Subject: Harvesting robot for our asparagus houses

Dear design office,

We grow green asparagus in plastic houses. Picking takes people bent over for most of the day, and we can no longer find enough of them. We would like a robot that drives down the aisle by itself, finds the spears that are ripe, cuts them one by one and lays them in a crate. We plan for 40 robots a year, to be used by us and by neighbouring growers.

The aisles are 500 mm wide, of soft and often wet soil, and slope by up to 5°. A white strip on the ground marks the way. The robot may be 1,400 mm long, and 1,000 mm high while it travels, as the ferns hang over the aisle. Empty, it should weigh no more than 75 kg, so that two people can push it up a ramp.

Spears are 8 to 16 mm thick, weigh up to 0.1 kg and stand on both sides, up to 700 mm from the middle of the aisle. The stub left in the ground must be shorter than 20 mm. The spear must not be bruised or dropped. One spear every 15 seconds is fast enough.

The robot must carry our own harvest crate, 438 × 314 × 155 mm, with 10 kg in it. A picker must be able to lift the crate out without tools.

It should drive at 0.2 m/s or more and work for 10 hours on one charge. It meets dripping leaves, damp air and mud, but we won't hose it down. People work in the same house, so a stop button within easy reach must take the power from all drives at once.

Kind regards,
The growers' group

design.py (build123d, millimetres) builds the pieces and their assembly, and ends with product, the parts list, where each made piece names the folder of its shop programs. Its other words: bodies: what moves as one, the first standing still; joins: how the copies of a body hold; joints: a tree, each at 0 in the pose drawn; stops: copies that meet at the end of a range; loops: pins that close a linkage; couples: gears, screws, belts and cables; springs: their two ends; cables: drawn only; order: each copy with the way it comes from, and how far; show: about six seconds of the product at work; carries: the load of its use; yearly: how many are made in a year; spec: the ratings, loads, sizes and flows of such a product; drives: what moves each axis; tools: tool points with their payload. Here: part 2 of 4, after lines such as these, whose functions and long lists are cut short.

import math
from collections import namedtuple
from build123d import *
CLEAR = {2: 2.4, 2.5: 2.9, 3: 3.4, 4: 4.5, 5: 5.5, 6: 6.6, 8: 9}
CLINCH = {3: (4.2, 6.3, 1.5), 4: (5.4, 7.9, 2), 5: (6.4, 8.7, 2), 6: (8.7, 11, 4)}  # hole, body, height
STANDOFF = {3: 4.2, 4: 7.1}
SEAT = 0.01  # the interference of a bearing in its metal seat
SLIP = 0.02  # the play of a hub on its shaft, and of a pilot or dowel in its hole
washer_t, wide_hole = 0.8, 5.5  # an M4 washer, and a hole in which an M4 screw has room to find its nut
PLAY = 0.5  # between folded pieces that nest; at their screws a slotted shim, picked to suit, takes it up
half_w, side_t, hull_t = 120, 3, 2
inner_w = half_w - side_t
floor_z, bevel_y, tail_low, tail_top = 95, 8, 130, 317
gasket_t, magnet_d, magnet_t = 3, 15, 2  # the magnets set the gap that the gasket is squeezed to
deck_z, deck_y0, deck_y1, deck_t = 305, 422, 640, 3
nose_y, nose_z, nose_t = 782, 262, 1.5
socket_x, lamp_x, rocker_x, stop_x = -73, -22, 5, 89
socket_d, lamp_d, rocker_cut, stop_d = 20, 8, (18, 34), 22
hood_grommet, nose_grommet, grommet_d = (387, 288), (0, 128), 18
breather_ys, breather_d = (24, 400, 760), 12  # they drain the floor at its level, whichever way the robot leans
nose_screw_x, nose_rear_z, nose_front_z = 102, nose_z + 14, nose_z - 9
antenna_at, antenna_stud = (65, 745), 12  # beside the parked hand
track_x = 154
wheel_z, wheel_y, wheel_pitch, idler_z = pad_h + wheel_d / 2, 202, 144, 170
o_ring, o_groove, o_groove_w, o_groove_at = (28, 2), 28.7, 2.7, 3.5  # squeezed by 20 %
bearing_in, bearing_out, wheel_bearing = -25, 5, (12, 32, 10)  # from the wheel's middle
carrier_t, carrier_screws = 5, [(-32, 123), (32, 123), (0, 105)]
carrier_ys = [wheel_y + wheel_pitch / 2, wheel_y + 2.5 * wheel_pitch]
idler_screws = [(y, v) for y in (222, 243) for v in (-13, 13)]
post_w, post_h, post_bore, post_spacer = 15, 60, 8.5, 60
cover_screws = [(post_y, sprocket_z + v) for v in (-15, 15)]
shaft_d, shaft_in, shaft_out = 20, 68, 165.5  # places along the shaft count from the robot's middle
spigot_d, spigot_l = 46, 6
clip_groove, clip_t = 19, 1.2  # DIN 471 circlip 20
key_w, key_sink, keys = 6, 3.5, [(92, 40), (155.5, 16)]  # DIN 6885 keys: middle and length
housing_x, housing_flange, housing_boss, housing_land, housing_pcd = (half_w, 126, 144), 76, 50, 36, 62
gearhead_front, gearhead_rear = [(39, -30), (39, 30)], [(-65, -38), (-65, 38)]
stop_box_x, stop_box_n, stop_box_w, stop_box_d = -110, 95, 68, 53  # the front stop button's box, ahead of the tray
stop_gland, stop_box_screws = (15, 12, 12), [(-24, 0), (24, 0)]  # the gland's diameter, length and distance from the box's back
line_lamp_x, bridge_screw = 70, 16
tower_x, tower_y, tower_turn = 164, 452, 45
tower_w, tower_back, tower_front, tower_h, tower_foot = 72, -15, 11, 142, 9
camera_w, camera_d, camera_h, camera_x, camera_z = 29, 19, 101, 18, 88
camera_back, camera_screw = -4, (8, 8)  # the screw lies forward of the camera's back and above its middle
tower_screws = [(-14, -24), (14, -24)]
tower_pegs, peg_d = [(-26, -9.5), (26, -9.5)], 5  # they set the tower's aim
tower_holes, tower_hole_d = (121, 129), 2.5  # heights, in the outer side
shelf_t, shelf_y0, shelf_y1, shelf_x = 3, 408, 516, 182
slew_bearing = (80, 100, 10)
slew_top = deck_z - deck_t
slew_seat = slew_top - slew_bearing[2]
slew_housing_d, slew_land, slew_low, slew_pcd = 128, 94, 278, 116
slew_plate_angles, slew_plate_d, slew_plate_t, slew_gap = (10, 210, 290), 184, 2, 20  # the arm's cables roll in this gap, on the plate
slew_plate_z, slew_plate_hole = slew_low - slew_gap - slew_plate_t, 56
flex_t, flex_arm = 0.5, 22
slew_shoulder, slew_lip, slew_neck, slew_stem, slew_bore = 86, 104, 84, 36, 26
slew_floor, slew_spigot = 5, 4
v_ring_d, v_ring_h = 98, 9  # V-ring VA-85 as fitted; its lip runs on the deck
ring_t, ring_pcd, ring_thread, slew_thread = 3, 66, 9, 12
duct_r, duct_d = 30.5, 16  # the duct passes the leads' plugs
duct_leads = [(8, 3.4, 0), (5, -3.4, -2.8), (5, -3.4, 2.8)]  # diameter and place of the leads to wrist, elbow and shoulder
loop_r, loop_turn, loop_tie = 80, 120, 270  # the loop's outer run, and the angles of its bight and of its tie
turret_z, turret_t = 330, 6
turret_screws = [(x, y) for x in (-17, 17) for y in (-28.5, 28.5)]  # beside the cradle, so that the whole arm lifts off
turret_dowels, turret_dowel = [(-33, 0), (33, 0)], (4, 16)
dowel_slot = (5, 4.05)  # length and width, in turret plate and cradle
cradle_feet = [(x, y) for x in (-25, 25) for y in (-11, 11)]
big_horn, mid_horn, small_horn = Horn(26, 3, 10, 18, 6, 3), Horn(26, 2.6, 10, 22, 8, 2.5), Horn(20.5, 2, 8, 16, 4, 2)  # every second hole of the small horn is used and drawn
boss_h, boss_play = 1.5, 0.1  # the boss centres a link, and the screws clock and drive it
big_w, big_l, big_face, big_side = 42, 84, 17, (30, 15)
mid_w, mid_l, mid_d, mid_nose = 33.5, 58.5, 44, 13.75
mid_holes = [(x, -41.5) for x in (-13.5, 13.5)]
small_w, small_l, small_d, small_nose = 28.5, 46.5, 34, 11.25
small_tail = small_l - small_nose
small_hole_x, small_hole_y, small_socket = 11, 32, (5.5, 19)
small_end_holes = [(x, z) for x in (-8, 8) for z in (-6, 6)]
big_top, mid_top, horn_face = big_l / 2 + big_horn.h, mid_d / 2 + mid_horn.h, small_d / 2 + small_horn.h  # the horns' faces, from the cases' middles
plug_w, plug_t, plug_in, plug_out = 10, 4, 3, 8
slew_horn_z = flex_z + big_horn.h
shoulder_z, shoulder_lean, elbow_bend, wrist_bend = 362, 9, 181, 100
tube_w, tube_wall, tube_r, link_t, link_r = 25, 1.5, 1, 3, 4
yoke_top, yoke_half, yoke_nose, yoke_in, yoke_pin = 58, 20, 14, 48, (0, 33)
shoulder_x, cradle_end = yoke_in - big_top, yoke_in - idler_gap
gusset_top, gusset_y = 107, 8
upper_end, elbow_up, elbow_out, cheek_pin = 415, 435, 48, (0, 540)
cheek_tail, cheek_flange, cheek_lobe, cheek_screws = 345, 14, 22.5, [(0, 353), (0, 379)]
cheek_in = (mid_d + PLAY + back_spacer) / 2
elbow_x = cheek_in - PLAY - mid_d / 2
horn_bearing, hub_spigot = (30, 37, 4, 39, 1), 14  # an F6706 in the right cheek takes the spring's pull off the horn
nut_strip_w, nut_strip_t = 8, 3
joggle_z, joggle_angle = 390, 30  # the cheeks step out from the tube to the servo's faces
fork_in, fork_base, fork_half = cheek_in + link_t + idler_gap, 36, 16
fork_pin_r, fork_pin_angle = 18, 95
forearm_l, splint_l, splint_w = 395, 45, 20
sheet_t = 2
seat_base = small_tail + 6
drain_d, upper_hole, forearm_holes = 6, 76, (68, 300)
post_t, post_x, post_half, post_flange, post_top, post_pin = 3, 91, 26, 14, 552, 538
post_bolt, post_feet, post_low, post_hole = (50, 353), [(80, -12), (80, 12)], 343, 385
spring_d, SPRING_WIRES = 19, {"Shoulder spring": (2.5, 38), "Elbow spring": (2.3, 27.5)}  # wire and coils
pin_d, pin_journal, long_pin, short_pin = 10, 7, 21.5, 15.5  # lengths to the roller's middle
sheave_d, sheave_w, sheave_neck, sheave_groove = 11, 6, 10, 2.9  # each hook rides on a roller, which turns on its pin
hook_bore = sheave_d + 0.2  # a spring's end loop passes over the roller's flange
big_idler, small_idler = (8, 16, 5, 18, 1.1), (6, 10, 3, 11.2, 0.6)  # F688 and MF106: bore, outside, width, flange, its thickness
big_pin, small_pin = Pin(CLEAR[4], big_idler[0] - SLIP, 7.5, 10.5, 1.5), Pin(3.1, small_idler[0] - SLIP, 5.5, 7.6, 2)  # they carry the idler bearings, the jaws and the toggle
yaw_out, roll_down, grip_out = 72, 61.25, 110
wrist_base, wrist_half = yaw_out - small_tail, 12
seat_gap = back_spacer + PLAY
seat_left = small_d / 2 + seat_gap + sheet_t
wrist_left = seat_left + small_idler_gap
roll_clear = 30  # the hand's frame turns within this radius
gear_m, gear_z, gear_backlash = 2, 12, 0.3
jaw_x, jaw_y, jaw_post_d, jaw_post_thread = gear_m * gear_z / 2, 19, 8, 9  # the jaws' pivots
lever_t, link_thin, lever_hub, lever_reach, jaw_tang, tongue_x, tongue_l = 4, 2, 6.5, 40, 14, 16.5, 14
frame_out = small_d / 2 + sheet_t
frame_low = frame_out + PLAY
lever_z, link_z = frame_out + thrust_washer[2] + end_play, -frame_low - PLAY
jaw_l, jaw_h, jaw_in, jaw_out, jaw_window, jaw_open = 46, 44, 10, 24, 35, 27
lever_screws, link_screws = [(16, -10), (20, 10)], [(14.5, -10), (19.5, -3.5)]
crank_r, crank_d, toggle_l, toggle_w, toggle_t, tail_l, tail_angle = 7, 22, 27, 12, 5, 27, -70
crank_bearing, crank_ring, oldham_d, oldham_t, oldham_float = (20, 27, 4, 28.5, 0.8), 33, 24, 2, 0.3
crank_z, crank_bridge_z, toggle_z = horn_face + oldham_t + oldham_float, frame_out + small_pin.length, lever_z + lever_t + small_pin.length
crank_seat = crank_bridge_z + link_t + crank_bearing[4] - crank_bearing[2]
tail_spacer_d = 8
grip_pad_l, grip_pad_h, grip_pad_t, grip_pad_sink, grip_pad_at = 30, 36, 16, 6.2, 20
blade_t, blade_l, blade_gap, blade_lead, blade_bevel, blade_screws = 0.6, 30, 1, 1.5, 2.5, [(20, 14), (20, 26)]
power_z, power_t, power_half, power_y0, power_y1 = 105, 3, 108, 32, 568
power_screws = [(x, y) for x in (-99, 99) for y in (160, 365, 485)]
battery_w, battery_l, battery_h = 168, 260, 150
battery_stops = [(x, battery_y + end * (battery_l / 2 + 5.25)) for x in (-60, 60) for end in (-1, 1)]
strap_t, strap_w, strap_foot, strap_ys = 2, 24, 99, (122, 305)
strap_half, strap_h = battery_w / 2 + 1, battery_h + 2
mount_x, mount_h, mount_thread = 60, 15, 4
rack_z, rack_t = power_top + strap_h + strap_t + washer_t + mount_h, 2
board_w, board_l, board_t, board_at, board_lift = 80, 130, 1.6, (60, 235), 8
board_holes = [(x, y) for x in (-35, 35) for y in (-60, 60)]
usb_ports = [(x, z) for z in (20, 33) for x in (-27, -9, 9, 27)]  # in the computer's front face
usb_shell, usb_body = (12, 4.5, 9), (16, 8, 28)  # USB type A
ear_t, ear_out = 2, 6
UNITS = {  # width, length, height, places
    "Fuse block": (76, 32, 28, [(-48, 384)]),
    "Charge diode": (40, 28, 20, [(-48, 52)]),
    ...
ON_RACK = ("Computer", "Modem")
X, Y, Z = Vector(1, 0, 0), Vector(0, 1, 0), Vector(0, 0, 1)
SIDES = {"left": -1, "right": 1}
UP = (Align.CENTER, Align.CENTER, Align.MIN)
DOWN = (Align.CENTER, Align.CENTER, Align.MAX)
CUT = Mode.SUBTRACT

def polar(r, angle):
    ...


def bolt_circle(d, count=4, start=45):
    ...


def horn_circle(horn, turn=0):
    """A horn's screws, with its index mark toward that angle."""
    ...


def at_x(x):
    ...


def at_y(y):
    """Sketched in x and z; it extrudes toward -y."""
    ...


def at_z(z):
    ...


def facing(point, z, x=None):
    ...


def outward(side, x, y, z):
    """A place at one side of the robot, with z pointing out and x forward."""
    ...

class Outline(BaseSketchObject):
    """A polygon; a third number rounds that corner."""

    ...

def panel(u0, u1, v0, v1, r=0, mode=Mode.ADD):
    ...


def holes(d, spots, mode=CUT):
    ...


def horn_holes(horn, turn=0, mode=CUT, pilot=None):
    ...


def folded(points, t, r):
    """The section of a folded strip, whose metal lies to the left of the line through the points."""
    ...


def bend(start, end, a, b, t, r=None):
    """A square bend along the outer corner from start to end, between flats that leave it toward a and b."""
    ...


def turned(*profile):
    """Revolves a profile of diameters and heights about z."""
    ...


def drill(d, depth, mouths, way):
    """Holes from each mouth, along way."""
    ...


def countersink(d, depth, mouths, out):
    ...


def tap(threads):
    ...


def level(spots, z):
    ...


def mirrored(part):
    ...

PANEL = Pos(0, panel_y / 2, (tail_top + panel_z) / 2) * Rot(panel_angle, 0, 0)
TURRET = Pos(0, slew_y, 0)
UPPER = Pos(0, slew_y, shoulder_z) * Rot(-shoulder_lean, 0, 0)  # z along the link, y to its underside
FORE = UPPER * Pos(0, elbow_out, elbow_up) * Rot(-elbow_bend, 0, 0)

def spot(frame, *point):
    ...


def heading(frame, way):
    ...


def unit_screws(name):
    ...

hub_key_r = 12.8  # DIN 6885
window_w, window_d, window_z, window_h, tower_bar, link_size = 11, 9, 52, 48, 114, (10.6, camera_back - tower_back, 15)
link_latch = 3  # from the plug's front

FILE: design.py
def make_tower(hand):
    """An upright plate with a foot, and on its front a case for each camera. Its ear is on the arm's side."""
    half, low = tower_w / 2, camera_z - camera_h / 2
    with BuildPart() as tower:
        with BuildSketch(at_z(low - 2)):
            for side in (-1, 1):
                panel(side * 1.5, side * half, camera_back - 6, tower_front, 3)
        extrude(amount=tower_h - low + 2)
        fillet(tower.edges().group_by(Axis.Z)[-1], 2)
        with BuildSketch():
            panel(-half, half, tower_back, camera_back, 3)
        extrude(amount=tower_bar)
        with BuildSketch():
            Outline((4 - half, tower_back), (half - 4, tower_back), (20, -39, 6), (-20, -39, 6))
            holes(CLEAR[4], tower_screws)
        extrude(amount=tower_foot)
        with Locations(*tower_pegs):
            Cylinder(peg_d / 2, shelf_t - 0.5, align=DOWN)
        with BuildSketch(Plane(Pos(4 - half, tower_back + 5, tower_bar - 1) * Rot(90, 0, 0)).rotated((0, 0, tower_turn))):
            panel(-20, 0, -9, 9, 4)
            holes(4, [(-13, 0)])
        extrude(amount=2.5, both=True)
        for side in (-1, 1):
            with BuildSketch(at_y(camera_back)):
                with Locations((side * camera_x, camera_z)):
                    RectangleRounded(camera_w + 0.6, camera_h + 0.6, 3)
            extrude(amount=-camera_d, mode=CUT)
            with Locations((side * camera_x, camera_back + camera_d / 2 + 1, low)):
                Box(12, camera_d - 2, 8, mode=CUT)
            drill(CLEAR[4], 5, [(side * half, camera_back + camera_screw[0], camera_z + camera_screw[1])], X * -side)
        drill(tower_hole_d, 5, [(half, camera_back + camera_screw[0], z) for z in tower_holes], -X)
        with BuildSketch(at_y(tower_back)):
            panel(-window_w / 2, window_w / 2, window_z, window_z + window_h)
        extrude(amount=-window_d, mode=CUT)
        with Locations((0, tower_back + link_size[1] / 2, window_z)):
            Box(window_w, link_size[1], link_size[2] + 0.5, align=UP, mode=CUT)
        with Locations((0, camera_back - (link_latch + 0.2) / 2, window_z)):
            Box(window_w + 2, link_latch + 0.2, link_size[2] + 0.5, align=UP, mode=CUT)
        if hand < 0:
            mirror(about=Plane.YZ, mode=Mode.REPLACE)
        with BuildSketch(at_y(tower_back)):
            panel(-half, -window_w / 2, window_z - 8, window_z + window_h)
        extrude(amount=-2, mode=CUT)
    return tower.part


def make_right_tower():
    return make_tower(1)


def make_left_tower():
    return make_tower(-1)


# Slew unit and turret: drawn about the slew axis, at their true heights, but the flat plates and the clamp ring from z = 0


def make_slew_housing():
    d, seat = slew_housing_d, slew_bearing[1] - SEAT
    with BuildPart() as housing:
        turned((slew_land, slew_low), (d - 1, slew_low), (d, slew_low + 0.5), (d, slew_top - 0.5), (d - 1, slew_top), (seat + 1, slew_top), (seat, slew_top - 0.5), (seat, slew_seat), (slew_land, slew_seat))
        drill(4, slew_thread, level(bolt_circle(slew_pcd, 6, 0), slew_top), -Z)
        drill(4, slew_thread, level([polar(slew_pcd / 2, a) for a in slew_plate_angles], slew_low), Z)
    return housing.part


slew_hub_top, slew_lip_z = turret_z - turret_t, (deck_z + v_ring_h, deck_z + v_ring_h + 3)
turret_dowel_z = turret_z + sheet_t - turret_dowel[1]


def make_slew_hub():
    seat, top, floor = slew_bearing[0] + SEAT, slew_hub_top + slew_spigot, slew_horn_z + slew_floor
    with BuildPart() as hub:
        turned((big_horn.boss + boss_play, slew_horn_z), (slew_stem - 1, slew_horn_z), (slew_stem, slew_horn_z + 0.5), (slew_stem, slew_seat), (seat - 1, slew_seat), (seat, slew_seat + 0.5), (seat, slew_top), (slew_shoulder, slew_top),
               (slew_shoulder, slew_lip_z[0]), (slew_lip, slew_lip_z[0]), (slew_lip, slew_lip_z[1]), (slew_neck, slew_lip_z[1]), (slew_neck, slew_hub_top), (slew_stem, slew_hub_top), (slew_stem, top - 0.5),
               (slew_stem - 1, top), (slew_bore, top), (slew_bore, floor), (big_horn.boss + boss_play, floor))
        drill(duct_d, slew_hub_top - slew_seat, [(0, -duct_r, slew_hub_top)], -Z)
        drill(CLEAR[3], slew_floor, level(horn_circle(big_horn), floor), -Z)
        drill(turret_dowel[0] - SEAT, slew_hub_top - turret_dowel_z + 0.5, level(turret_dowels, slew_hub_top), -Z)
        with Locations(*level(turret_dowels, turret_dowel_z - 0.5)):
            Cone(0, 1.9, 1.1, align=DOWN, mode=CUT)
        drill(4, slew_thread, level(turret_screws, slew_hub_top), -Z)
        drill(3, ring_thread, level(bolt_circle(ring_pcd), slew_seat), Z)
    return hub.part


def make_clamp_ring():
    with BuildPart() as ring:
        with BuildSketch():
            Circle(slew_shoulder / 2)
            holes(slew_stem + 0.4, [(0, 0)])
            holes(duct_d, [(0, -duct_r)])
            holes(CLEAR[3], bolt_circle(ring_pcd))
        extrude(amount=ring_t)
    return ring.part


big_face_holes = [(x, y) for x in (-big_face, big_face) for y in (-big_face, big_face)]
slew_feet = [polar(slew_pcd / 2, a) for a in slew_plate_angles]


def make_slew_plate():
    """The smooth floor of the cables' loop."""
    with BuildPart() as plate:
        with BuildSketch():
            Circle(slew_plate_d / 2)
            holes(slew_plate_hole, [(0, 0)])
            holes(CLEAR[4], slew_feet + [polar(loop_r + side * 6, loop_tie) for side in (-1, 1)])
        extrude(amount=slew_plate_t)
    return plate.part


def make_torque_plate():
    """Three thin arms keep the slew servo from turning. Their wide holes let it centre itself in the hub."""
    with BuildPart() as plate:
        with BuildSketch():
            RectangleRounded(big_w + 4, big_w + 4, 4)
            for angle in slew_plate_angles:
                with Locations(polar(slew_pcd / 4, angle)):
                    SlotCenterToCenter(slew_pcd / 2, flex_arm, rotation=angle)
            holes(big_horn.d + 2, [(0, 0)])
            holes(CLEAR[3], big_face_holes)
            holes(wide_hole, slew_feet)
        extrude(amount=flex_t)
    return plate.part


def dowel_seats():
    """The left dowel places a piece by a reamed hole. The right one only clocks it, in a milled slot that points at that hole."""
    holes(turret_dowel[0] + SLIP, turret_dowels[:1])
    with Locations(turret_dowels[1]):
        SlotOverall(*dowel_slot, mode=CUT)


def make_turret_plate():
    quarter = [(post_x + 1, post_half - 2, 4), (48, 48, 8)]
    half = [(x, -y, r) for x, y, r in quarter[::-1]] + quarter
    with BuildPart() as plate:
        with BuildSketch():
            Outline(*half, *[(-x, -y, r) for x, y, r in half])
            holes(slew_stem + PLAY, [(0, 0)])
            holes(duct_d, [(0, -duct_r)])
            holes(CLEAR[4], turret_screws)
            dowel_seats()
            holes(4, cradle_feet + [(side * x, y) for side in (-1, 1) for x, y in post_feet])
        extrude(amount=turret_t)
    return plate.part


def cradle_screws(rows):
    return [(shoulder_x + side * big_side[0], shoulder_z + row * big_side[1]) for side in (-1, 1) for row in rows]


def make_servo_cradle():
    """A channel round the shoulder servo, with a tab at its left end for the idler pin."""
    t, rear, tab = sheet_t, big_w / 2 + sheet_t, 16
    half, front, turn, (bolt_x, bolt_z) = cradle_end - 2 * t, rear + PLAY, turret_z + 2 * t, post_bolt
    with BuildPart() as cradle:
        with BuildSketch(at_z(turret_z)):
            panel(-half, half, 2 * t - rear, front - 2 * t)
            holes(CLEAR[4], cradle_feet)
            dowel_seats()
        extrude(amount=t)
        for y, way in ((-rear, Y), (front, -Y)):
            bend((-half, y, turret_z), (half, y, turret_z), way, Z, t)
        with BuildSketch(at_y(front)):
            Outline((-half, turn), (half, turn), (half, shoulder_z + 20, 2), (-half, shoulder_z + 20, 2))
            holes(CLEAR[3], cradle_screws((-1, 1)))
        extrude(amount=t)
        with BuildSketch(at_y(-rear)):
            ear = [(half, turn), (half, bolt_z - 11), (bolt_x + 10, bolt_z - 11, 3), (bolt_x + 10, bolt_z + 9, 3), (half - 2, bolt_z + 9, 2), (half - 8, bolt_z + 1, 2)]
            Outline(*ear, *[(-x, *rest) for x, *rest in ear[::-1]])
            holes(CLEAR[3], cradle_screws((-1,)))
            holes(CLINCH[4][0], [(side * bolt_x, bolt_z) for side in (-1, 1)])
        extrude(amount=-t)
        bend((-cradle_end, -tab, turret_z), (-cradle_end, tab, turret_z), X, Z, t)
        with BuildSketch(at_x(-cradle_end)):
            Outline((-tab, turn), (tab, turn), (tab / 2, shoulder_z + 8, 7), (-tab / 2, shoulder_z + 8, 7))
            holes(CLINCH[4][0], [(0, shoulder_z)])
        extrude(amount=t)
    return cradle.part


def make_right_post():
    t, back = post_t, 2 * post_t
    edge, root, tip, low = post_half - back, post_x - back, post_x - post_flange, post_low
    (bolt_x, bolt_z), toe = post_bolt, post_feet[0][0] - 8
    with BuildPart() as post:
        with BuildSketch(at_x(post_x)):
            panel(-edge, edge, turret_z + back, post_top)
            holes(4, [(0, post_pin)])
            holes(3, [(0, post_hole)])
        extrude(amount=-t)
        for side in (-1, 1):
            bend((post_x, side * post_half, low), (post_x, side * post_half, post_top), -X, Y * -side, t)
        with BuildSketch(at_y(post_half)):
            Outline((root, low), (root, post_top), (tip, post_top, 2), (tip, low, 2))
        extrude(amount=t)
        with BuildSketch(at_y(-post_half)):
            Outline((root, low), (root, post_top), (tip, post_top, 2), (tip, bolt_z + 20, 5), (bolt_x + 12, bolt_z + 20, 4), (bolt_x - 10, bolt_z + 8, 3), (bolt_x - 10, bolt_z - 14, 3), (tip, low, 4))
            holes(CLEAR[4] + 0.5, [post_bolt])
        extrude(amount=-t)
        bend((post_x, -edge, turret_z), (post_x, edge, turret_z), -X, Z, t)
        with BuildSketch(at_z(turret_z)):
            Outline((root, -edge), (root, edge), (toe, edge, 3), (toe, -edge, 3))
            holes(CLEAR[4], post_feet)
        extrude(amount=t)
    return post.part


def make_left_post():
    return mirrored(make_right_post())


# Arm: each link is drawn from its joint, x along the joint's axis and z along the link


fork_pin = polar(fork_pin_r, fork_pin_angle)


def fork(left, right, base, nose, half, t, r, horn, bore, pilot=None, pin_hole=None):
    """A U that is screwed to a servo's horn at +x and takes the idler bearing at -x; left and right are its inner faces."""
    turn = base - t - r
    with BuildSketch(at_z(base)) as web:
        panel(r - left, right - r, -half, half)
    extrude(web.sketch, amount=-t)
    for side, inside in ((-1, left), (1, right)):
        bend((side * (inside + t), -half, base), (side * (inside + t), half, base), X * -side, -Z, t, r)
        with BuildSketch(at_x(side * inside)) as leg:
            with BuildLine():
                Polyline((nose, 0), (half, turn), (-half, turn), (-nose, 0))
                ThreePointArc((-nose, 0), (0, -nose), (nose, 0))
            make_face()
            if side > 0:
                horn_holes(horn, 90, pilot=pilot)
            else:
                holes(bore - SEAT, [(0, 0)])
            if pin_hole:
                holes(*pin_hole)
        extrude(leg.sketch, amount=t, dir=X * side)


def make_shoulder_yoke():
    with BuildPart() as yoke:
        fork(yoke_in, yoke_in, yoke_top, yoke_nose, yoke_half, link_t, link_r, big_horn, big_idler[1], pin_hole=(CLINCH[4][0], [yoke_pin]))
    return yoke.part


def make_gusset():
    a, b = tube_w / 2, yoke_in - link_r
    with BuildPart() as gusset:
        with BuildSketch(at_y(0)):
            Outline((a, yoke_top), (b, yoke_top), (b, yoke_top + 4), (a + 3, gusset_top), (a, gusset_top))
        extrude(amount=link_t / 2, both=True)
    return gusset.part


def square_tube(start, end, *ports):
    with BuildSketch(at_z(start)) as section:
        RectangleRounded(tube_w, tube_w, tube_r)
        Rectangle(tube_w - 2 * tube_wall, tube_w - 2 * tube_wall, mode=CUT)
    extrude(section.sketch, amount=end - start)
    drill(grommet_d, tube_wall, [(0, -tube_w / 2, z) for z in ports], Y)


def make_upper_arm():
    with BuildPart() as tube:
        square_tube(yoke_top, upper_end, upper_hole)
        drill(CLEAR[3], tube_w, [(-tube_w / 2, y, z) for y, z in cheek_screws], X)
    return tube.part


def make_nut_strip():
    with BuildPart() as strip:
        with BuildSketch(at_x(0)):
            panel(-nut_strip_w / 2, nut_strip_w / 2, cheek_screws[0][1] - 5, upper_end - 1, 2)
            holes(3, cheek_screws)
        extrude(amount=nut_strip_t / 2, both=True)
    return strip.part


cheek_servo_screws = [(elbow_out + y, elbow_up + x) for x, y in mid_holes]


def make_either_cheek(side):
    """Its tail is screwed to the tube, its rear edge is folded inward, and its lobe holds the horn's bearing or the idler pin."""
    a, t, inside, (pin_y, pin_z) = tube_w / 2, link_t, cheek_in, cheek_pin
    root, low, top, step = 2 * t - a, elbow_up - 12, pin_z + 9, (inside - a) / math.tan(math.radians(joggle_angle))
    with BuildPart() as cheek:
        with BuildSketch(at_y(elbow_out + cheek_lobe)):
            folded([(inside, top), (inside, joggle_z + step), (a, joggle_z), (a, cheek_tail)], t, t)
        extrude(amount=elbow_out + cheek_lobe + a)
        with BuildSketch(at_x(0)):
            Outline((-a, cheek_tail, 3), (a, cheek_tail, 3), (a, elbow_up - cheek_lobe, 2), (elbow_out, elbow_up - cheek_lobe), (elbow_out, elbow_up + cheek_lobe),
                    (elbow_out - 12, elbow_up + cheek_lobe, 6), (pin_y + 8, top, 6), (root, top), (root, low - 4), (-a, low - 12))
            holes(2 * cheek_lobe, [(elbow_out, elbow_up)], Mode.ADD)
            holes(horn_bearing[1] - SEAT if side > 0 else CLINCH[4][0], [(elbow_out, elbow_up)])
            holes(CLEAR[2.5], cheek_servo_screws)
            holes(CLINCH[4][0], [cheek_pin])
        extrude(amount=inside + t, mode=Mode.INTERSECT)
        bend((inside + t, -a, low), (inside + t, -a, top), -X, Y, t)
        with BuildSketch(at_y(-a)):
            edge = inside + t - cheek_flange
            Outline((inside - t, low), (inside - t, top), (edge, top, 2), (edge, low, 2))
        extrude(amount=-t)
        countersink(3, t, [(a + t, y, z) for y, z in cheek_screws], X)
        if side < 0:
            mirror(about=Plane.YZ, mode=Mode.REPLACE)
    return cheek.part


def make_cheek():
    return make_either_cheek(1)


def make_left_cheek():
    return make_either_cheek(-1)


hub_floor, hub_skirt = fork_in - elbow_x - mid_top, mid_horn.h - PLAY


def make_elbow_hub():
    """A cup over the horn, screwed between horn and fork. It slides in the cheek's bearing, and its spigot centres the fork."""
    journal, spigot, cup, bore, top = horn_bearing[0] - SLIP, hub_spigot - SLIP, mid_horn.d + 0.4, mid_horn.boss + boss_play, hub_floor + boss_h
    with BuildPart() as hub:
        turned((bore, 0), (cup, 0), (cup, -hub_skirt), (journal - 0.6, -hub_skirt), (journal, 0.3 - hub_skirt), (journal, hub_floor), (spigot, hub_floor), (spigot, top - 0.3), (spigot - 0.6, top), (bore, top))
        drill(CLEAR[2.5], hub_floor, level(horn_circle(mid_horn), 0), Z)
    return hub.part


def make_elbow_fork():
    with BuildPart() as part:
        fork(fork_in, fork_in, fork_base, fork_half, fork_half, link_t, link_r, mid_horn, big_idler[1], hub_spigot, (4, [fork_pin]))
    return part.part


def make_forearm():
    with BuildPart() as tube:
        square_tube(fork_base, forearm_l - seat_base, *forearm_holes)
    return tube.part


def make_forearm_strap():
    with BuildPart() as strap:
        with BuildSketch(at_x(0)):
            Outline((-splint_w / 2, 0), (splint_w / 2, 0), (splint_w / 2, splint_l, 3), (-splint_w / 2, splint_l, 3))
        extrude(amount=sheet_t / 2, both=True)
    return strap.part


def servo_clip(base, tip, axis, gap):
    """A U round a small servo's tail, screwed to both its faces, with that gap at its back; z runs from the base toward the servo's axis."""
    back = -frame_out - gap
    with BuildSketch(at_y(0)) as section:
        folded([(back, tip), (back, base), (frame_out, base), (frame_out, tip)], sheet_t, sheet_t)
    extrude(section.sketch, amount=small_w / 2 + 1, both=True)
    drill(CLEAR[2.5], frame_out - back, [(back, side * small_hole_x, axis - small_hole_y) for side in (-1, 1)], X)


def make_wrist_seat():
    """Its left leg runs on past the servo's plugs to the axis, and carries the idler pin."""
    tip, half, plugs = -24, small_w / 2 + 1, small_socket[0] + plug_w / 2 + 1.5
    with BuildPart() as seat:
        servo_clip(-seat_base, tip, 0, seat_gap)
        with BuildSketch(at_x(-seat_left)):
            Outline((-half, tip), (half, tip), (half, tip / 2, 4), (6, 7, 5), (-6, 7, 5), (-half, tip / 2, 4))
            panel(-plugs, plugs, -small_socket[1] - plug_t, plug_t - small_socket[1], 1, CUT)
            holes(CLINCH[3][0], [(0, 0)])
        extrude(amount=sheet_t)
        drill(drain_d, sheet_t, [(0, 0, -seat_base)], Z)
    return seat.part


def make_wrist_fork():
    with BuildPart() as part:
        fork(wrist_left, horn_face, wrist_base, wrist_half, wrist_half, sheet_t, sheet_t, small_horn, small_idler[1])
        drill(CLEAR[2.5], sheet_t, level(small_end_holes, wrist_base), -Z)
    return part.part


def make_yaw_bracket():
    with BuildPart() as bracket:
        servo_clip(horn_face, roll_down - small_hole_y + 5, roll_down, PLAY)
        drill(2 * roll_clear, sheet_t, [(frame_out, 0, roll_down)], -X)
        with BuildSketch(at_z(horn_face)):
            horn_holes(small_horn, 90, Mode.ADD)
        extrude(amount=sheet_t, mode=CUT)
    return bracket.part


pin_end = sheave_w / 2 + 0.1


def make_spring_pin(length):
    a, b, journal = length - pin_end, length + pin_end, pin_journal - SLIP
    with BuildPart() as pin:
        turned((CLEAR[4], 0), (pin_d - 0.6, 0), (pin_d, 0.3), (pin_d, a), (journal, a), (journal, b - 0.3), (journal - 0.6, b), (CLEAR[4], b))
    return pin.part


def make_spring_roller():
    half = [(sheave_neck, sheave_groove / 2), (sheave_d, sheave_groove / 2), (sheave_d, sheave_w / 2 - 0.3), (sheave_d - 0.6, sheave_w / 2), (pin_journal + 0.1, sheave_w / 2)]
    with BuildPart() as roller:
        turned(*half, *[(d, -z) for d, z in half[::-1]])
    return roller.part


def make_long_spring_pin():
    return make_spring_pin(long_pin)


def make_short_spring_pin():
    return make_spring_pin(short_pin)


def make_pivot(bore, d, length, head, head_h):
    with BuildPart() as pin:
        turned((bore, 0), (d - 0.6, 0), (d, 0.3), (d, length), (head, length), (head, length + head_h), (bore, length + head_h))
    return pin.part


def make_idler_pin():
    return make_pivot(*big_pin)


def make_wrist_pin():
    return make_pivot(*small_pin)


shoulder_spring_x, elbow_spring_x = yoke_in + link_t + short_pin, fork_in + link_t + short_pin

# With the payload, the shoulder springs carry 8.0 of the stretched arm's 10.4 N m. Of the level forearm's 3.6 N m the elbow springs carry 2.6 at a square elbow, and 1.1 with the arm stretched
# A shoulder spring pulls 61 to 122 N and an elbow spring 42 to 102 N; their hooks see 660 and 690 MPa at most, about 40 % of the wire's strength
SPRINGS = {  # the pins at both ends, on the robot's middle plane
    "Shoulder spring": (spot(TURRET, 0, 0, post_pin), spot(UPPER, 0, *yoke_pin)),
    "Elbow spring": (spot(UPPER, 0, *cheek_pin), spot(FORE, 0, *fork_pin)),
}


def hook_d(name):
    """The end loops are wound down to just pass the rollers' flanges, which eases their bending; this is their mean diameter."""
    return hook_bore + SPRING_WIRES[name][0]


def hook_reach(name):
    """From a pin's axis to the middle of the wire that lies in its roller's groove."""
    return (sheave_neck + SPRING_WIRES[name][0]) / 2


def spring_free(name):
    wire, coils = SPRING_WIRES[name]
    return round((coils + 1) * wire + 2 * hook_d(name), 1)


def spring_length(name):
    top, foot = SPRINGS[name]
    return round((top - foot).length + 2 * hook_reach(name), 1)


def make_spring(name):
    with BuildPart() as spring:
        with BuildSketch():
            Circle(spring_d / 2)
            Circle(spring_d / 2 - SPRING_WIRES[name][0], mode=CUT)
        extrude(amount=spring_length(name))
    return spring.part


def make_shoulder_spring():
    return make_spring("Shoulder spring")


def make_elbow_spring():
    return make_spring("Elbow spring")


# Hand: drawn about the middle of the grip servo, y forward and z up

frame_back = yaw_out + horn_face - grip_out
grip_screws = [(small_hole_y - jaw_x, side * small_hole_x) for side in (-1, 1)]
jaw_pivots = [(side * jaw_x, jaw_y) for side in (-1, 1)]


def make_hand_frame():
    """A U round the grip servo, which slides in from the left; the upper flange is open there for the horn."""
    t, half, front, horn = sheet_t, small_w / 2 + 1, jaw_y + 5, oldham_d / 2 + PLAY
    left, right, turn = -jaw_x - 5, small_hole_y + 4 - jaw_x, frame_back + 2 * sheet_t
    with BuildPart() as frame:
        with BuildSketch(at_y(frame_back)):
            panel(left, right, 2 * t - frame_low, frame_out - 2 * t)
            horn_holes(small_horn)
        extrude(amount=-t)
        for side, z, start, notch in ((1, frame_out, 1, [(left, horn, 2), (1, horn, 3)]), (-1, -frame_low, left, [])):
            bend((start, frame_back, z), (right, frame_back, z), Y, Z * -side, t)
            with BuildSketch(at_z(z)):
                Outline((start, turn), (right, turn), (right, half, 2), (jaw_x + 3, front, 5), (left, front, 5), *notch)
                holes(CLEAR[2.5], grip_screws)
                holes(small_pin.bore, jaw_pivots)
                if side < 0:
                    with Locations((small_socket[1] - jaw_x, small_socket[0])):
                        RectangleRounded(plug_t + 3, plug_w + 2, 1, mode=CUT)
            extrude(amount=-side * t)
        countersink(2.5, t, level(grip_screws, frame_out), Z)
    return frame.part


def make_jaw_post():
    half = small_d / 2
    with BuildPart() as post:
        turned((0, -half), (jaw_post_d - 0.6, -half), (jaw_post_d, 0.3 - half), (jaw_post_d, half - 0.3), (jaw_post_d - 0.6, half), (0, half))
        for side in (-1, 1):
            drill(3, jaw_post_thread, [(0, 0, side * half)], Z * -side)
    return post.part


def tail_pin(opening=0):
    return Vector(jaw_x, jaw_y) + Vector(polar(tail_l, tail_angle - opening))


def crank_angle(opening=0):
    """Where the crank points when each jaw is open by that angle."""
    span = tail_pin(opening) - Vector(-jaw_x, 0)
    return math.degrees(math.atan2(span.Y, span.X) - math.acos((span.length ** 2 + crank_r ** 2 - toggle_l ** 2) / (2 * span.length * crank_r)))


crank_pin, crank_stroke = Vector(-jaw_x, 0) + Vector(polar(crank_r, crank_angle())), round(crank_angle() - crank_angle(jaw_open))
lever_bore = small_idler[0] + 0.1


horn_dogs, crank_dogs = horn_circle(small_horn)[::2], horn_circle(small_horn)[1::2]  # the heads of two screws in each run in the Oldham disc's slots
dog_d = 3.8
crank_h = toggle_z - crank_z


def make_grip_crank():
    journal, shoulder = crank_bearing[0] + SEAT, crank_seat - crank_z
    with BuildPart() as crank:
        turned((0, 0), (crank_d - 0.6, 0), (crank_d, 0.3), (crank_d, shoulder), (journal, shoulder), (journal, crank_h - 0.5), (journal - 1, crank_h), (0, crank_h))
        drill(3, crank_h, [(crank_r, 0, 0)], Z)
        drill(2, crank_h, level(crank_dogs, 0), Z)
    return crank.part


def make_oldham_disc():
    with BuildPart() as disc:
        with BuildSketch():
            Circle(oldham_d / 2)
            holes(small_horn.boss + 2 * oldham_float + 0.2, [(0, 0)])
            with PolarLocations(small_horn.pcd / 2, small_horn.screws, 180 / small_horn.screws):
                SlotCenterToCenter(2 * oldham_float, dog_d + 0.2, mode=CUT)
        extrude(amount=oldham_t)
    return disc.part


def make_crank_bridge():
    axis, front = Vector(-jaw_x, 0), jaw_y + 5
    left, right = (tuple(axis + Vector(polar(crank_ring / 2, angle)))[:2] for angle in (150, -28))
    with BuildPart() as bridge:
        with BuildSketch():
            Outline(left, right, (jaw_x + 9, front, 4), (-jaw_x - 4, front, 4))
            holes(crank_ring, [axis], Mode.ADD)
            holes(crank_bearing[1] - SEAT, [axis])
            holes(small_pin.bore, jaw_pivots)
        extrude(amount=link_t)
    return bridge.part


def make_sleeve(d):
    with BuildPart() as sleeve:
        turned((small_pin.bore, 0), (d - 0.6, 0), (d, 0.3), (d, small_pin.length), (small_pin.bore, small_pin.length))
    return sleeve.part


def make_jaw_sleeve():
    return make_sleeve(small_pin.d)


def make_tail_spacer():
    return make_sleeve(tail_spacer_d)


def make_toggle_link():
    with BuildPart() as link:
        with BuildSketch():
            with Locations((toggle_l / 2, 0)):
                SlotCenterToCenter(toggle_l, toggle_w)
            holes(lever_bore, [(0, 0), (toggle_l, 0)])
        extrude(amount=toggle_t)
    return link.part


def gear_sector(angles):
    """Involute teeth at those angles."""
    pitch_r, pressure = gear_m * gear_z / 2, math.radians(20)
    base_r, root_r = pitch_r * math.cos(pressure), pitch_r - 1.25 * gear_m

    def half_angle(r):
        roll = math.acos(min(base_r / r, 1))
        return math.degrees((math.pi * gear_m - gear_backlash) / (4 * pitch_r) + math.tan(pressure) - pressure - math.tan(roll) + roll)

    radii = [root_r, base_r, *[pitch_r + gear_m * k for k in (-0.2, 0, 0.3, 0.6, 0.9)]]
    flanks = [(r, -half_angle(r)) for r in radii] + [(r, half_angle(r)) for r in radii[::-1]]
    Outline((0, 0), polar(root_r, angles[0] - 180 / gear_z), *[polar(r, angle + turn) for angle in angles for r, turn in flanks], polar(root_r, angles[-1] + 180 / gear_z))


def lever_outline(side, t, tooth_angles=(), tail=False):
    """A jaw's lever about its pivot; side is the way in which it opens. A toothed one has a tongue that lies in the jaw's top."""
    reach, edge = lever_reach - jaw_y, jaw_out - 0.5
    tongue = [(edge, tongue_l, 2), (tongue_x, tongue_l, 2), (tongue_x, -0.3)] if tooth_angles else [(edge, -0.3, 1)]
    arm = [(jaw_x - lever_hub, -reach), (jaw_x + lever_hub, -reach), (edge, 2 - jaw_tang, 3), *tongue, (jaw_in, -0.3, 1), (jaw_x - lever_hub, -jaw_tang)]
    with BuildSketch() as lever:
        Circle(lever_hub)
        Outline(*[(side * (x - jaw_x), reach + y, *rest) for x, y, *rest in arm])
        if tooth_angles:
            gear_sector(tooth_angles)
        if tail:
            with Locations(polar(tail_l / 2, tail_angle)):
                SlotCenterToCenter(tail_l, 9, rotation=tail_angle)
            Outline((0, 0), polar(jaw_x - 1.25 * gear_m, tooth_angles[-1] + 180 / gear_z), polar(tail_l, tail_angle))
            holes(3, [polar(tail_l, tail_angle)])
        holes(lever_bore, [(0, 0)])
        holes(3.1, [(side * (x - jaw_x), reach + y) for x, y in (lever_screws if tooth_angles else link_screws)])
    extrude(lever.sketch, amount=t, dir=Z)


def make_drive_lever():
    with BuildPart() as lever:
        lever_outline(1, lever_t, [180 + 360 / gear_z * (k + 0.5) for k in (-1, 0, 1)], tail=True)
    return lever.part


def make_follower_lever():
    with BuildPart() as lever:
        lever_outline(-1, lever_t, [360 / gear_z * k for k in (-1, 0, 1)])
    return lever.part


def make_jaw_link():
    with BuildPart() as link:
        lever_outline(1, link_thin)
    return link.part


blade_clamp_t, blade_seat = 1.5, {1: -jaw_h / 2, -1: -jaw_h / 2 - blade_t - blade_gap}


def make_either_jaw(side):
    """The left jaw holds its blade lower than the right one."""
    with BuildPart() as jaw:
        with BuildSketch():
            Outline((jaw_in, 0), (jaw_out, 0, 2), (jaw_out, jaw_l, 5), (jaw_in + 4, jaw_l, 2), (jaw_in, jaw_l - 4))
        extrude(amount=jaw_h / 2, both=True)
        with BuildSketch(at_z(link_z)):
            panel(jaw_in, jaw_out - 1, -jaw_tang, 0)
        extrude(amount=lever_z - link_z)
        with BuildSketch(at_z(lever_z)):
            panel(tongue_x - 0.2, jaw_out, 0, tongue_l + 0.5)
        extrude(amount=lever_t, mode=CUT)
        if side < 0:
            with BuildSketch(at_z(-jaw_h / 2)):
                panel(jaw_in, jaw_out, grip_pad_at - blade_l / 2, grip_pad_at + blade_l / 2, 1)
            extrude(amount=-blade_t - blade_gap)
        with Locations((jaw_in, grip_pad_at, 0)):
            Box(2 * grip_pad_sink, grip_pad_l + 0.6, grip_pad_h + 0.6, mode=CUT)
        with Locations((jaw_out, jaw_window, 0)):
            Box(2 * jaw_out, 8, grip_pad_h - 2, mode=CUT)
        drill(2.3, 11, level(lever_screws, lever_z), -Z)
        drill(2.3, 9, level(link_screws, link_z) + level(blade_screws, blade_seat[side]), Z)
        if side < 0:
            mirror(about=Plane.YZ, mode=Mode.REPLACE)
    return jaw.part


def make_jaw():
    return make_either_jaw(1)


def make_left_jaw():
    return make_either_jaw(-1)


def make_grip_pad():
    with BuildPart() as pad:
        with BuildSketch():
            RectangleRounded(grip_pad_l, grip_pad_h, 1)
        extrude(amount=grip_pad_t)
    return pad.part


def make_blade_clamp():
    with BuildPart() as clamp:
        with BuildSketch():
            panel(jaw_in + 3, jaw_out, grip_pad_at - blade_l / 2 + 3, grip_pad_at + blade_l / 2 - 3, 2)
            holes(3.2, blade_screws)
        extrude(amount=blade_clamp_t)
    return clamp.part


def make_blade():
    with BuildPart() as blade:
        with BuildSketch(at_y(grip_pad_at)):
            Outline((-blade_lead, 0), (jaw_out - 0.5, 0), (jaw_out - 0.5, blade_t), (blade_bevel - blade_lead, blade_t))
        extrude(amount=blade_l / 2, both=True)
        drill(3.2, blade_t, level(blade_screws, 0), Z)
    return blade.part


# Inside the body

strap_screws = [(side * strap_foot, y) for y in strap_ys for side in (-1, 1)]
power_nuts = [p for name in UNITS if name not in ON_RACK for p in unit_screws(name)]


def make_power_tray():
    t = power_t
    with BuildPart() as tray:
        with BuildSketch(at_z(power_z)):
            panel(-power_half, power_half, power_y0, power_y1, 5)
            holes(CLEAR[4], power_screws)
            holes(CLINCH[5][0], strap_screws + battery_stops)
            holes(CLINCH[4][0], power_nuts)
        extrude(amount=t)
    return tray.part


def make_battery_strap():
    a, b = strap_half + strap_t, strap_foot + 7
    with BuildPart() as strap:
        with BuildSketch(at_y(0)):
            folded([(-b, 0), (-a, 0), (-a, strap_h), (a, strap_h), (a, 0), (b, 0)], strap_t, strap_t)
        extrude(amount=strap_w / 2, both=True)
        drill(CLEAR[5], strap_t, [(side * strap_foot, 0, 0) for side in (-1, 1)], Z)
        drill(4, strap_t, [(side * mount_x, 0, strap_h) for side in (-1, 1)], Z)
    return strap.part


def make_strap_pad():
    with BuildPart() as pad:
        with BuildSketch():
            RectangleRounded(battery_w - 10, strap_w - 2, 2)
        extrude(amount=gasket_t)
    return pad.part


rack_mounts = [(side * mount_x, y) for side in (-1, 1) for y in strap_ys]
rack_standoffs = [(board_at[0] + x, board_at[1] + y) for x, y in board_holes]
rack_nuts = [p for name in ON_RACK for p in unit_screws(name)]


def make_electronics_shelf():
    with BuildPart() as shelf:
        with BuildSketch():
            panel(-103, 103, strap_ys[0] - 10, strap_ys[1] + 10, 6)
            holes(CLEAR[4], rack_mounts)
            holes(STANDOFF[3], rack_standoffs)
            holes(CLINCH[4][0], rack_nuts)
        extrude(amount=rack_t)
    return shelf.part


def make_control_board():
    with BuildPart() as board:
        with BuildSketch():
            Rectangle(board_w, board_l)
            holes(3.2, board_holes)
        extrude(amount=board_t)
    return board.part


# Bought units

gearhead_size, motor_at, motor_d, motor_l, quill_d = (180, 90, 52), -87, 86, 58, 34
gearhead_threads = [(6, 12, level(gearhead_front + gearhead_rear, 0), -Z), (5, 10, level(bolt_circle(housing_pcd), 0), -Z)]


def make_gearmotor():
    long, high, deep = gearhead_size
    with BuildPart() as case:
        with BuildSketch():
            panel(48 - long, 48, -high / 2, high / 2, 8)
            holes(quill_d + 0.2, [(0, 0)])
        extrude(amount=-deep)
        with Locations((motor_at, 0, -deep)):
            Cylinder(motor_d / 2, motor_l, align=DOWN)
        turned((quill_d + 0.2, 0), (spigot_d, 0), (spigot_d, spigot_l - 0.5), (spigot_d - 1, spigot_l), (quill_d + 0.2, spigot_l))
        tap(gearhead_threads)
    return case.part


def make_gearmotor_output():
    with BuildPart() as quill:
        with BuildSketch(at_z(-0.5)):
            Circle(quill_d / 2)
            holes(shaft_d, [(0, 0)])
            panel(0, hub_key_r, -key_w / 2, key_w / 2, 0, CUT)
        extrude(amount=1 - gearhead_size[2])
    return quill.part


def horn_threads(horn, top):
    return [(horn.thread, 6, level(horn_circle(horn), top), -Z)]


def make_horn(horn, top):
    d, boss, root = horn.d, horn.boss, top - horn.h - 5
    with BuildPart() as disc:
        turned((0, root), (d, root), (d, top - 0.3), (d - 0.6, top), (boss, top), (boss, top + boss_h - 0.3), (boss - 0.6, top + boss_h), (0, top + boss_h))
        tap(horn_threads(horn, top))
    return disc.part


big_threads = [(3, 6, level(big_face_holes, big_l / 2), -Z),
               *[(3, 6, [(x * big_side[1], y * big_w / 2, z * big_side[0]) for x in (-1, 1) for z in (-1, 1)], Y * -y) for y in (-1, 1)]]
mid_threads = [(2.5, 6, level(mid_holes, z * mid_d / 2), Z * -z) for z in (-1, 1)]
small_threads = [*[(2.5, 6, [(x * small_hole_x, -small_hole_y, z * small_d / 2) for x in (-1, 1)], Z * -z) for z in (-1, 1)],
                 (2.5, 5, [(x, -small_tail, z) for x, z in small_end_holes], Y)]
big_sockets = [facing((4, big_w / 2, z), Y, Z) for z in (-20, -6)]
mid_sockets = [facing((side * mid_w / 2, -22, 0), X * side, Z) for side in (-1, 1)]
small_sockets = [facing((side * small_socket[0], -small_socket[1], -small_d / 2), -Z, X) for side in (-1, 1)]


def keyed_section():
    a, b = plug_w / 2, plug_t / 2
    Outline((-a, -b), (a, -b), (a, 0), (a - b, b), (-a, b))


def make_servo(width, nose, tail, depth, horn, threads, sockets):
    """The case of a bus servo, with its horn's recess on +z and two sockets."""
    with BuildPart() as case:
        with BuildSketch():
            panel(-width / 2, width / 2, -tail, nose, 3)
        extrude(amount=depth / 2, both=True)
        drill(horn.d + 0.2, 5, [(0, 0, depth / 2)], -Z)
        tap(threads)
        with BuildSketch(*sockets):
            keyed_section()
        extrude(amount=-plug_in, mode=CUT)
    return case.part


def make_large_servo():
    return make_servo(big_w, big_w / 2, big_w / 2, big_l, big_horn, big_threads, big_sockets)


def make_elbow_servo():
    return make_servo(mid_w, mid_nose, mid_l - mid_nose, mid_d, mid_horn, mid_threads, mid_sockets)


def make_wrist_servo():
    return make_servo(small_w, small_nose, small_tail, small_d, small_horn, small_threads, small_sockets)


def make_servo_plug():
    with BuildPart() as plug:
        with BuildSketch():
            keyed_section()
        extrude(amount=-plug_in)
        Box(plug_w, plug_t + 1, plug_out, align=UP)
    return plug.part


def make_usb_plug():
    with BuildPart() as plug:
        Box(*usb_shell, align=DOWN)
        Box(*usb_body, align=UP)
    return plug.part


def make_ring(bore, d, width):
    with BuildPart() as ring:
        with BuildSketch():
            Circle(d / 2)
            Circle(bore / 2, mode=CUT)
        extrude(amount=width)
    return ring.part


def race(size):
    return round(size[0] + 0.32 * (size[1] - size[0]), 1)


def make_inner_ring(size):
    return make_ring(size[0], race(size), size[2])


def make_outer_ring(size):
    """With its balls and seals; a flanged bearing has its flange on top."""
    _, d, width, *flange = size
    with BuildPart() as ring:
        add(make_ring(race(size) + 0.1, d, width))
        if flange:
            with Locations((0, 0, width - flange[1])):
                add(make_ring(d - 1, *flange))
    return ring.part


def make_key(length):
    with BuildPart() as key:
        with BuildSketch():
            SlotOverall(length, key_w)
        extrude(amount=key_w)
    return key.part


def make_circlip():
    with BuildPart() as clip:
        with BuildSketch():
            Circle(12)
            holes(clip_groove, [(0, 0)])
            panel(0, 13, -1.5, 1.5, 0, CUT)
        extrude(amount=clip_t)
    return clip.part


HEADS = {  # diameter and height by thread
    "Cap screw": {2: (dog_d, 2), 2.5: (4.5, 2.5), 3: (5.5, 3), 4: (7, 4), 5: (8.5, 5), 6: (10, 6), 8: (13, 8)},
    "Button screw": {2.5: (4.7, 1.4), 3: (5.7, 1.65), 4: (7.6, 2.2), 5: (9.5, 2.75), 6: (10.5, 3.3), 8: (14, 4.4)},
}


def make_screw(kind, d, length):
    head, high = HEADS[kind][d]
    with BuildPart() as screw:
        crown = [(head, 0.9 * high), (0.9 * head, high)] if kind == "Cap screw" else [(head, 0.2 * high), (0.8 * head, 0.7 * high), (0.55 * head, high)]
        turned((0, -length), (d, -length), (d, 0), (head, 0), *crown, (0, high))
        with BuildSketch(at_z(high)):
            RegularPolygon(d * (0.4 if kind == "Cap screw" else 0.3), 6, major_radius=False)
        extrude(amount=-0.55 * high, mode=CUT)
    return screw.part


def make_sunk_screw(d, length):
    with BuildPart() as screw:
        turned((0, -length), (d, -length), (d, -0.62 * d), (2.24 * d, 0), (0, 0))
        with BuildSketch():
            RegularPolygon(0.31 * d, 6, major_radius=False)
        extrude(amount=-0.42 * d, mode=CUT)
    return screw.part


def make_tapping_screw(length):
    with BuildPart() as screw:
        turned((0, -length), (0.6, -length), (2.9, 2.3 - length), (2.9, 0), (5.5, 0), (5.5, 1.4), (3.6, 2.4), (0, 2.4))
    return screw.part


def make_nut(d, flats, high):
    with BuildPart() as nut:
        with BuildSketch():
            RegularPolygon(flats / 2, 6, major_radius=False)
            holes(d, [(0, 0)])
        extrude(amount=high)
    return nut.part


def make_insert_nut(d, flats, high, collar):
    """A nut with a nylon insert."""
    with BuildPart() as nut:
        add(make_nut(d, flats, high))
        with Locations((0, 0, high)):
            add(make_ring(d, flats - 0.5, collar))
    return nut.part


spacer_threads = [(4, 12, [(0, 0, 0)], Z), (4, 12, [(0, 0, post_spacer)], -Z)]


def make_hex_spacer():
    with BuildPart() as spacer:
        with BuildSketch():
            RegularPolygon(3.5, 6, major_radius=False)
        extrude(amount=post_spacer)
        tap(spacer_threads)
    return spacer.part


def make_o_ring():
    bore, cord = o_ring
    with BuildPart() as ring:
        Torus((bore + cord) / 2, cord / 2)
    return ring.part


def make_clinch_nut(d):
    shank, body, high = CLINCH[d]
    with BuildPart() as nut:
        turned((d, -0.9), (shank, -0.9), (shank, 0), (body, 0), (body, high), (d, high))
    return nut.part


def make_shim(width, nose, tail, slot):
    with BuildPart() as shim:
        with BuildSketch():
            panel(-nose, tail, -width / 2, width / 2, 1)
            with Locations((-nose / 2, 0)):
                SlotCenterToCenter(nose, slot, mode=CUT)
        extrude(amount=PLAY)
    return shim.part


def make_rod(d, length):
    with BuildPart() as rod:
        Cylinder(d / 2, length, align=UP)
    return rod.part


mount_threads = [(4, mount_thread, [(0, 0, 0)], Z), (4, mount_thread, [(0, 0, mount_h)], -Z)]


def make_rubber_mount():
    with BuildPart() as mount:
        Cylinder(7.5, mount_h, align=UP)
        tap(mount_threads)
    return mount.part


def make_grommet(wall, leads):
    """leads: the diameter and place of each hole."""
    with BuildPart() as grommet:
        turned((0, 2.5), (20, 2.5), (23, 1.5), (23, 0), (grommet_d, 0), (grommet_d, -wall), (20, -wall), (19, -wall - 1.5), (0, -wall - 1.5))
        for d, x, y in leads:
            drill(d, wall + 4, [(x, y, 2.5)], -Z)
    return grommet.part


sleeve_l = turret_z - slew_seat + ring_t + 1


def make_cable_sleeve():
    shank = duct_d - 0.1
    ribs = [p for z in (-10, -20, -30) for p in ((shank, z), (duct_d + 1.4, z), (duct_d + 1.4, z - 3), (shank, z - 4))]
    with BuildPart() as sleeve:
        turned((0, 1), (duct_d + 1.4, 1), (duct_d + 1.4, 0), (shank, 0), *ribs, (shank, -sleeve_l), (0, -sleeve_l))
        for d, x, y in duct_leads:
            drill(d, sleeve_l + 1, [(x, y, 1)], -Z)
    return sleeve.part


def make_v_ring():
    bore = slew_shoulder - 2
    with BuildPart() as ring:
        turned((bore, v_ring_h), (v_ring_d - 2, v_ring_h), (v_ring_d - 2, 3.5), (slew_shoulder + 4, 3), (v_ring_d, 1), (v_ring_d, 0), (v_ring_d - 2, 0), (bore, 3))
    return ring.part


def make_antenna():
    with BuildPart() as antenna:
        turned((0, -10), (antenna_stud, -10), (antenna_stud, 0), (54, 0), (52, 14, 6), (0, 14))
    return antenna.part


def make_breather():
    with BuildPart() as breather:
        turned((0, 4), (16, 4), (18, 2), (18, 0), (breather_d, 0), (breather_d, -hull_t), (breather_d + 1, -hull_t), (breather_d - 1, -hull_t - 3), (8, -hull_t - 3), (8, 2), (0, 2))
        with Locations(*[Rot(0, 0, angle) for angle in (0, 90)]):
            with Locations((0, 0, -hull_t)):
                Box(2 * breather_d, 3, 3, align=DOWN, mode=CUT)
            Box(2 * breather_d, 3, 1.5, align=UP, mode=CUT)
    return breather.part


def make_stop_switch():
    with BuildPart() as switch:
        turned((0, -42), (stop_d - 2, -42), (stop_d - 2, -14), (stop_d, -14), (stop_d, 0), (30, 0), (30, 5), (26, 9), (16, 9), (16, 4), (0, 4))
    return switch.part


def make_stop_head():
    with BuildPart() as head:
        turned((0, 4), (16, 4), (16, 11), (27, 11), (29, 20), (40, 22), (40, 28, 2), (20, 30.5), (0, 31))
    return head.part


stop_box_threads = [(4, 8, level(stop_box_screws, -stop_box_d), Z)]


def make_stop_box():
    """A sealed box with the same collar as the panel's stop switch, and a cable gland below."""
    d, length, back = stop_gland
    with BuildPart() as box:
        with BuildSketch():
            RectangleRounded(stop_box_w, stop_box_w, 6)
        extrude(amount=-stop_box_d)
        turned((0, -1), (30, -1), (30, 5), (26, 9), (16, 9), (16, 4), (0, 4))
        with Locations(facing((0, stop_box_w / 2, back - stop_box_d), Y)):
            Cylinder(d / 2, length, align=UP)
        tap(stop_box_threads)
    return box.part


def make_charging_socket():
    with BuildPart() as socket:
        turned((0, -24), (socket_d - 2, -24), (socket_d - 2, -12), (socket_d, -12), (socket_d, 0), (27, 0), (26, 5), (22, 8), (18, 8), (15, -4), (4, -4), (4, 2), (0, 2))
    return socket.part


def make_panel_lamp():
    with BuildPart() as lamp:
        turned((0, -20), (lamp_d, -20), (lamp_d, 0), (10, 0), (10, 2), (8, 2), (8, 6, 3), (0, 6))
    return lamp.part


def make_main_switch():
    with BuildPart() as switch:
        Box(*rocker_cut, 24, align=DOWN)
        Box(23, 41, 2, align=UP)
        with BuildSketch(at_x(0)):
            Outline((-12, 2), (12, 2), (12, 3), (0, 4), (-11, 8))
        extrude(amount=7, both=True)
        with BuildSketch(at_x(0)):
            end = rocker_cut[1] / 2
            Outline((-end - 0.6, -hull_t), (-end, -9), (end, -9), (end + 0.6, -hull_t))
        extrude(amount=4, both=True)
    return switch.part


camera_threads = [(4, 8, [(side * camera_w / 2, *camera_screw)], X * -side) for side in (-1, 1)]


def make_depth_camera():
    with BuildPart() as camera:
        with BuildSketch(at_y(0)):
            RectangleRounded(camera_w, camera_h, 3)
        extrude(amount=-camera_d)
        drill(14, 2, [(0, camera_d, v) for v in (32, -16)], -Y)
        drill(7, 4, [(0, camera_d, v) for v in (32, -16)], -Y)
        drill(4, 1, [(0, camera_d, -40)], -Y)
        tap(camera_threads)
    return camera.part


def make_sync_link():
    with BuildPart() as link:
        Box(*link_size, align=UP)
        with BuildSketch(at_z(4)):
            half, nose = link_size[0] / 2, link_size[1] / 2
            Outline((-half, nose), (-half - 0.7, nose - link_latch), (half + 0.7, nose - link_latch), (half, nose))
        extrude(amount=link_size[2] - 8)
    return link.part


line_threads = [(3, 6, [(side * bridge_screw, 0, 0) for side in (-1, 1)], -Z)]


def make_line_camera():
    with BuildPart() as camera:
        Box(48, 26, 14, align=DOWN)
        Cylinder(8, 20, align=DOWN)
        tap(line_threads)
    return camera.part


def make_work_lamp():
    with BuildPart() as lamp:
        with BuildSketch():
            RectangleRounded(52, 20, 5)
        extrude(amount=-10)
        tap(line_threads)
    return lamp.part


battery_poles = [(side * 45, battery_l / 2 - 12) for side in (-1, 1)]


def make_battery():
    with BuildPart() as battery:
        Box(battery_w, battery_l, battery_h, align=UP)
        with Locations(*level(battery_poles, battery_h)):
            Cylinder(7, 8, align=UP)
    return battery.part


def make_unit(name):
    """A housed electric unit with two fixing ears and a terminal strip on top."""
    w, long, high, _ = UNITS[name]
    with BuildPart() as unit:
        with BuildSketch():
            RectangleRounded(w + 4 * ear_out - 2, 18, 3)
            holes(CLEAR[4], [(side * (w / 2 + ear_out), 0) for side in (-1, 1)])
        extrude(amount=ear_t)
        with BuildSketch():
            RectangleRounded(w, long, 3)
        extrude(amount=high - 6)
        with Locations((0, long / 2 - 9, 0)):
            Box(w - 4, 14, high, align=UP)
        if long > 60:
            with Locations((0, -10, high - 6)):
                with GridLocations(8, 0, int(w // 8), 1):
                    Box(2, long - 26, 5, align=UP)
        if name == "Computer":
            with Locations(*[facing((x, long / 2, z), Y, X) for x, z in usb_ports]):
                Box(*usb_shell, align=DOWN, mode=CUT)
    return unit.part


# Assembly

places, bodies, joins = {}, {"frame": []}, []
SOCKETS = {"Large": big_sockets, "Elbow": mid_sockets, "Wrist": small_sockets}
OFF_BOSS = boss_h + 0.1  # a fork comes in this far to the horn's side, and is then pushed onto the boss


class Bench:
    """A stage of the assembly. It places copies in the given frame and notes the order in which they go on."""

    def __init__(self, name, frame=Location(), body="frame"):
        self.name, self.frame, self.body, self.steps = name, frame, body, []

    def copy(self, piece, place, body=None):
        places.setdefault(piece, []).append(self.frame * place)
        name = f"{piece}-{len(places[piece])}"
        bodies.setdefault(body or self.body, []).append(name)
        return name

    def step(self, names, way, travel=80, *then):
        way = heading(self.frame, way)
        move = {"path": [list(move) for move in (way * travel, *then)]} if then and then[0] else {"from": [round(v, 5) for v in way], "travel": travel}
        self.steps.append({"put": names, **move} if self.steps else {"put": names})

    def put(self, piece, place=Location(), way=None, travel=80, body=None, join=None, then=None):
        """One copy, from its own +z unless a way is given; join is the kind of join and the copies that it is made with."""
        name = self.copy(piece, place, body)
        self.step([name], way or heading(place, Z), travel, then)
        joins.extend([name, other, join[0]] for other in (join or ())[1:])
        return name

    def fasten(self, piece, spots, way, travel=80, body=None, into=None, then=None):
        """Screws, washers or clinch parts at those spots, with their z along way."""
        names = [self.copy(piece, facing(p, way), body) for p in spots]
        self.step(names, way, travel, then)
        joins.extend([name, into, "press"] for name in names if into)
        return names

    def unit(self, pieces, place, owners, way=None, travel=80, turn=0, then=None):
        """The two parts of one bought unit, each on its own body, the second turned about its axis."""
        names = [self.copy(piece, place * Rot(0, 0, angle), body) for piece, body, angle in zip(pieces, owners, (0, turn))]
        self.step(names, way or heading(place, Z), travel, then)
        return names

    def bearing(self, name, place, shaft, housing, way=None, seat=None):
        rings = self.unit([f"{name} inner ring", f"{name} outer ring"], place, [shaft, housing], way)
        joins.append([rings[1], seat, "press"])
        return rings

    def shims(self, piece, spots, normal, way, travel=40, *then):
        """Slotted shims on the faces at those spots, slid in from that way."""
        self.step([self.copy(piece, facing(p, normal, way)) for p in spots], way, travel, *then)

    def servo(self, kind, place, owners, way=None, turn=0):
        """A servo, its horn turned so that the holes meet its link's."""
        return self.unit([f"{kind} servo", f"{kind} horn"], place, owners, way, turn=turn)[0]

    def plug_in(self, kind, place, case, body, sockets=(0, 1)):
        for k in sockets:
            self.put("Servo plug", place * SOCKETS[kind][k], travel=15, body=body, join=("press", case))

    def lay(self, piece, place, how):
        name = self.copy(piece, place)
        self.steps.append({"put": [name], "in_place": how})
        return name

    def take(self, other, way, travel=150, *then):
        self.steps.append({"group": other.name, "steps": other.steps})
        self.step(["@" + other.name], way, travel, *then)


def across(side, x, spots):
    return [(side * x, y, z) for y, z in spots]


LIFT = Z * 350


def build_hull():
    bench = Bench("hull")
    hull = bench.put("Hull")
    for side in (-1, 1):
        plate = bench.put("Side plate", Pos(side * (inner_w + side_t / 2) - side_t / 2, 0, 0), X * side, join=("weld", hull))
        bench.put("Lap strip", Pos(side * (inner_w - hull_t / 2), 0, 0), Z, join=("weld", plate))
    for side, plate in ((-1, "Side plate-1"), (1, "Side plate-2")):
        bench.fasten("Clinch nut M6", across(side, inner_w, [(y + u, z) for y in carrier_ys for u, z in carrier_screws]), X * -side, 20, into=plate, then=LIFT)
        bench.fasten("Clinch nut M5", across(side, inner_w, [(y, idler_z + v) for y, v in idler_screws]), X * -side, 20, into=plate, then=LIFT)
        for p in across(side, inner_w, cover_screws):
            bench.put("Clinch stud M4x12", facing(p, X * side), X * -side, 20, join=("press", plate), then=LIFT)
    bench.fasten("Clinch nut M4", [(side * nose_screw_x, nose_y - hull_t, nose_front_z) for side in (-1, 1)], -Y, 20, into=hull, then=LIFT)
    for p in level(power_screws, floor_z):
        bench.put("Standoff M4x10", Pos(p), -Z, 20, join=("press", hull))
    bench.put("Nose grommet", facing((nose_grommet[0], nose_y, nose_grommet[1]), Y, X), join=("snap", hull))
    for y in breather_ys:
        bench.put("Breather", facing((0, y, floor_z), -Z), join=("snap", hull))
    under = PANEL * Rot(180, 0, 0)
    bench.unit(["Stop switch", "Stop head"], PANEL * Pos(stop_x, 0, 0), ["frame", "frame"])
    bench.put("Charging socket", PANEL * Pos(socket_x, 0, 0))
    bench.put("Panel lamp", PANEL * Pos(lamp_x, 0, 0))
    for piece, x in (("Stop nut", stop_x), ("Socket nut", socket_x), ("Lamp nut", lamp_x)):
        bench.put(piece, under * Pos(x, 0, hull_t), travel=150, then=LIFT)
    bench.put("Main switch", PANEL * Pos(rocker_x, 0, 0), join=("snap", hull))
    return bench

def build_wheel(name):
    """A wheel with its two bearings and their spacer, about its own middle."""
    bench = Bench(name, WHEELS[name])
    wheel = bench.put("Wheel", body=name)
    bench.bearing("Wheel bearing", Pos(0, 0, bearing_in), "frame", name, -Z, wheel)
    bench.put("Bearing spacer", Pos(0, 0, bearing_in + wheel_bearing[2]))
    bench.bearing("Wheel bearing", Pos(0, 0, bearing_out), "frame", name, Z, wheel)
    wheel_copies[name] = wheel
    return bench


WHEELS = {f"{word} wheel {k + 1}": outward(side, track_x, wheel_y + (3 - k) * wheel_pitch, wheel_z) for word, side in SIDES.items() for k in range(4)}
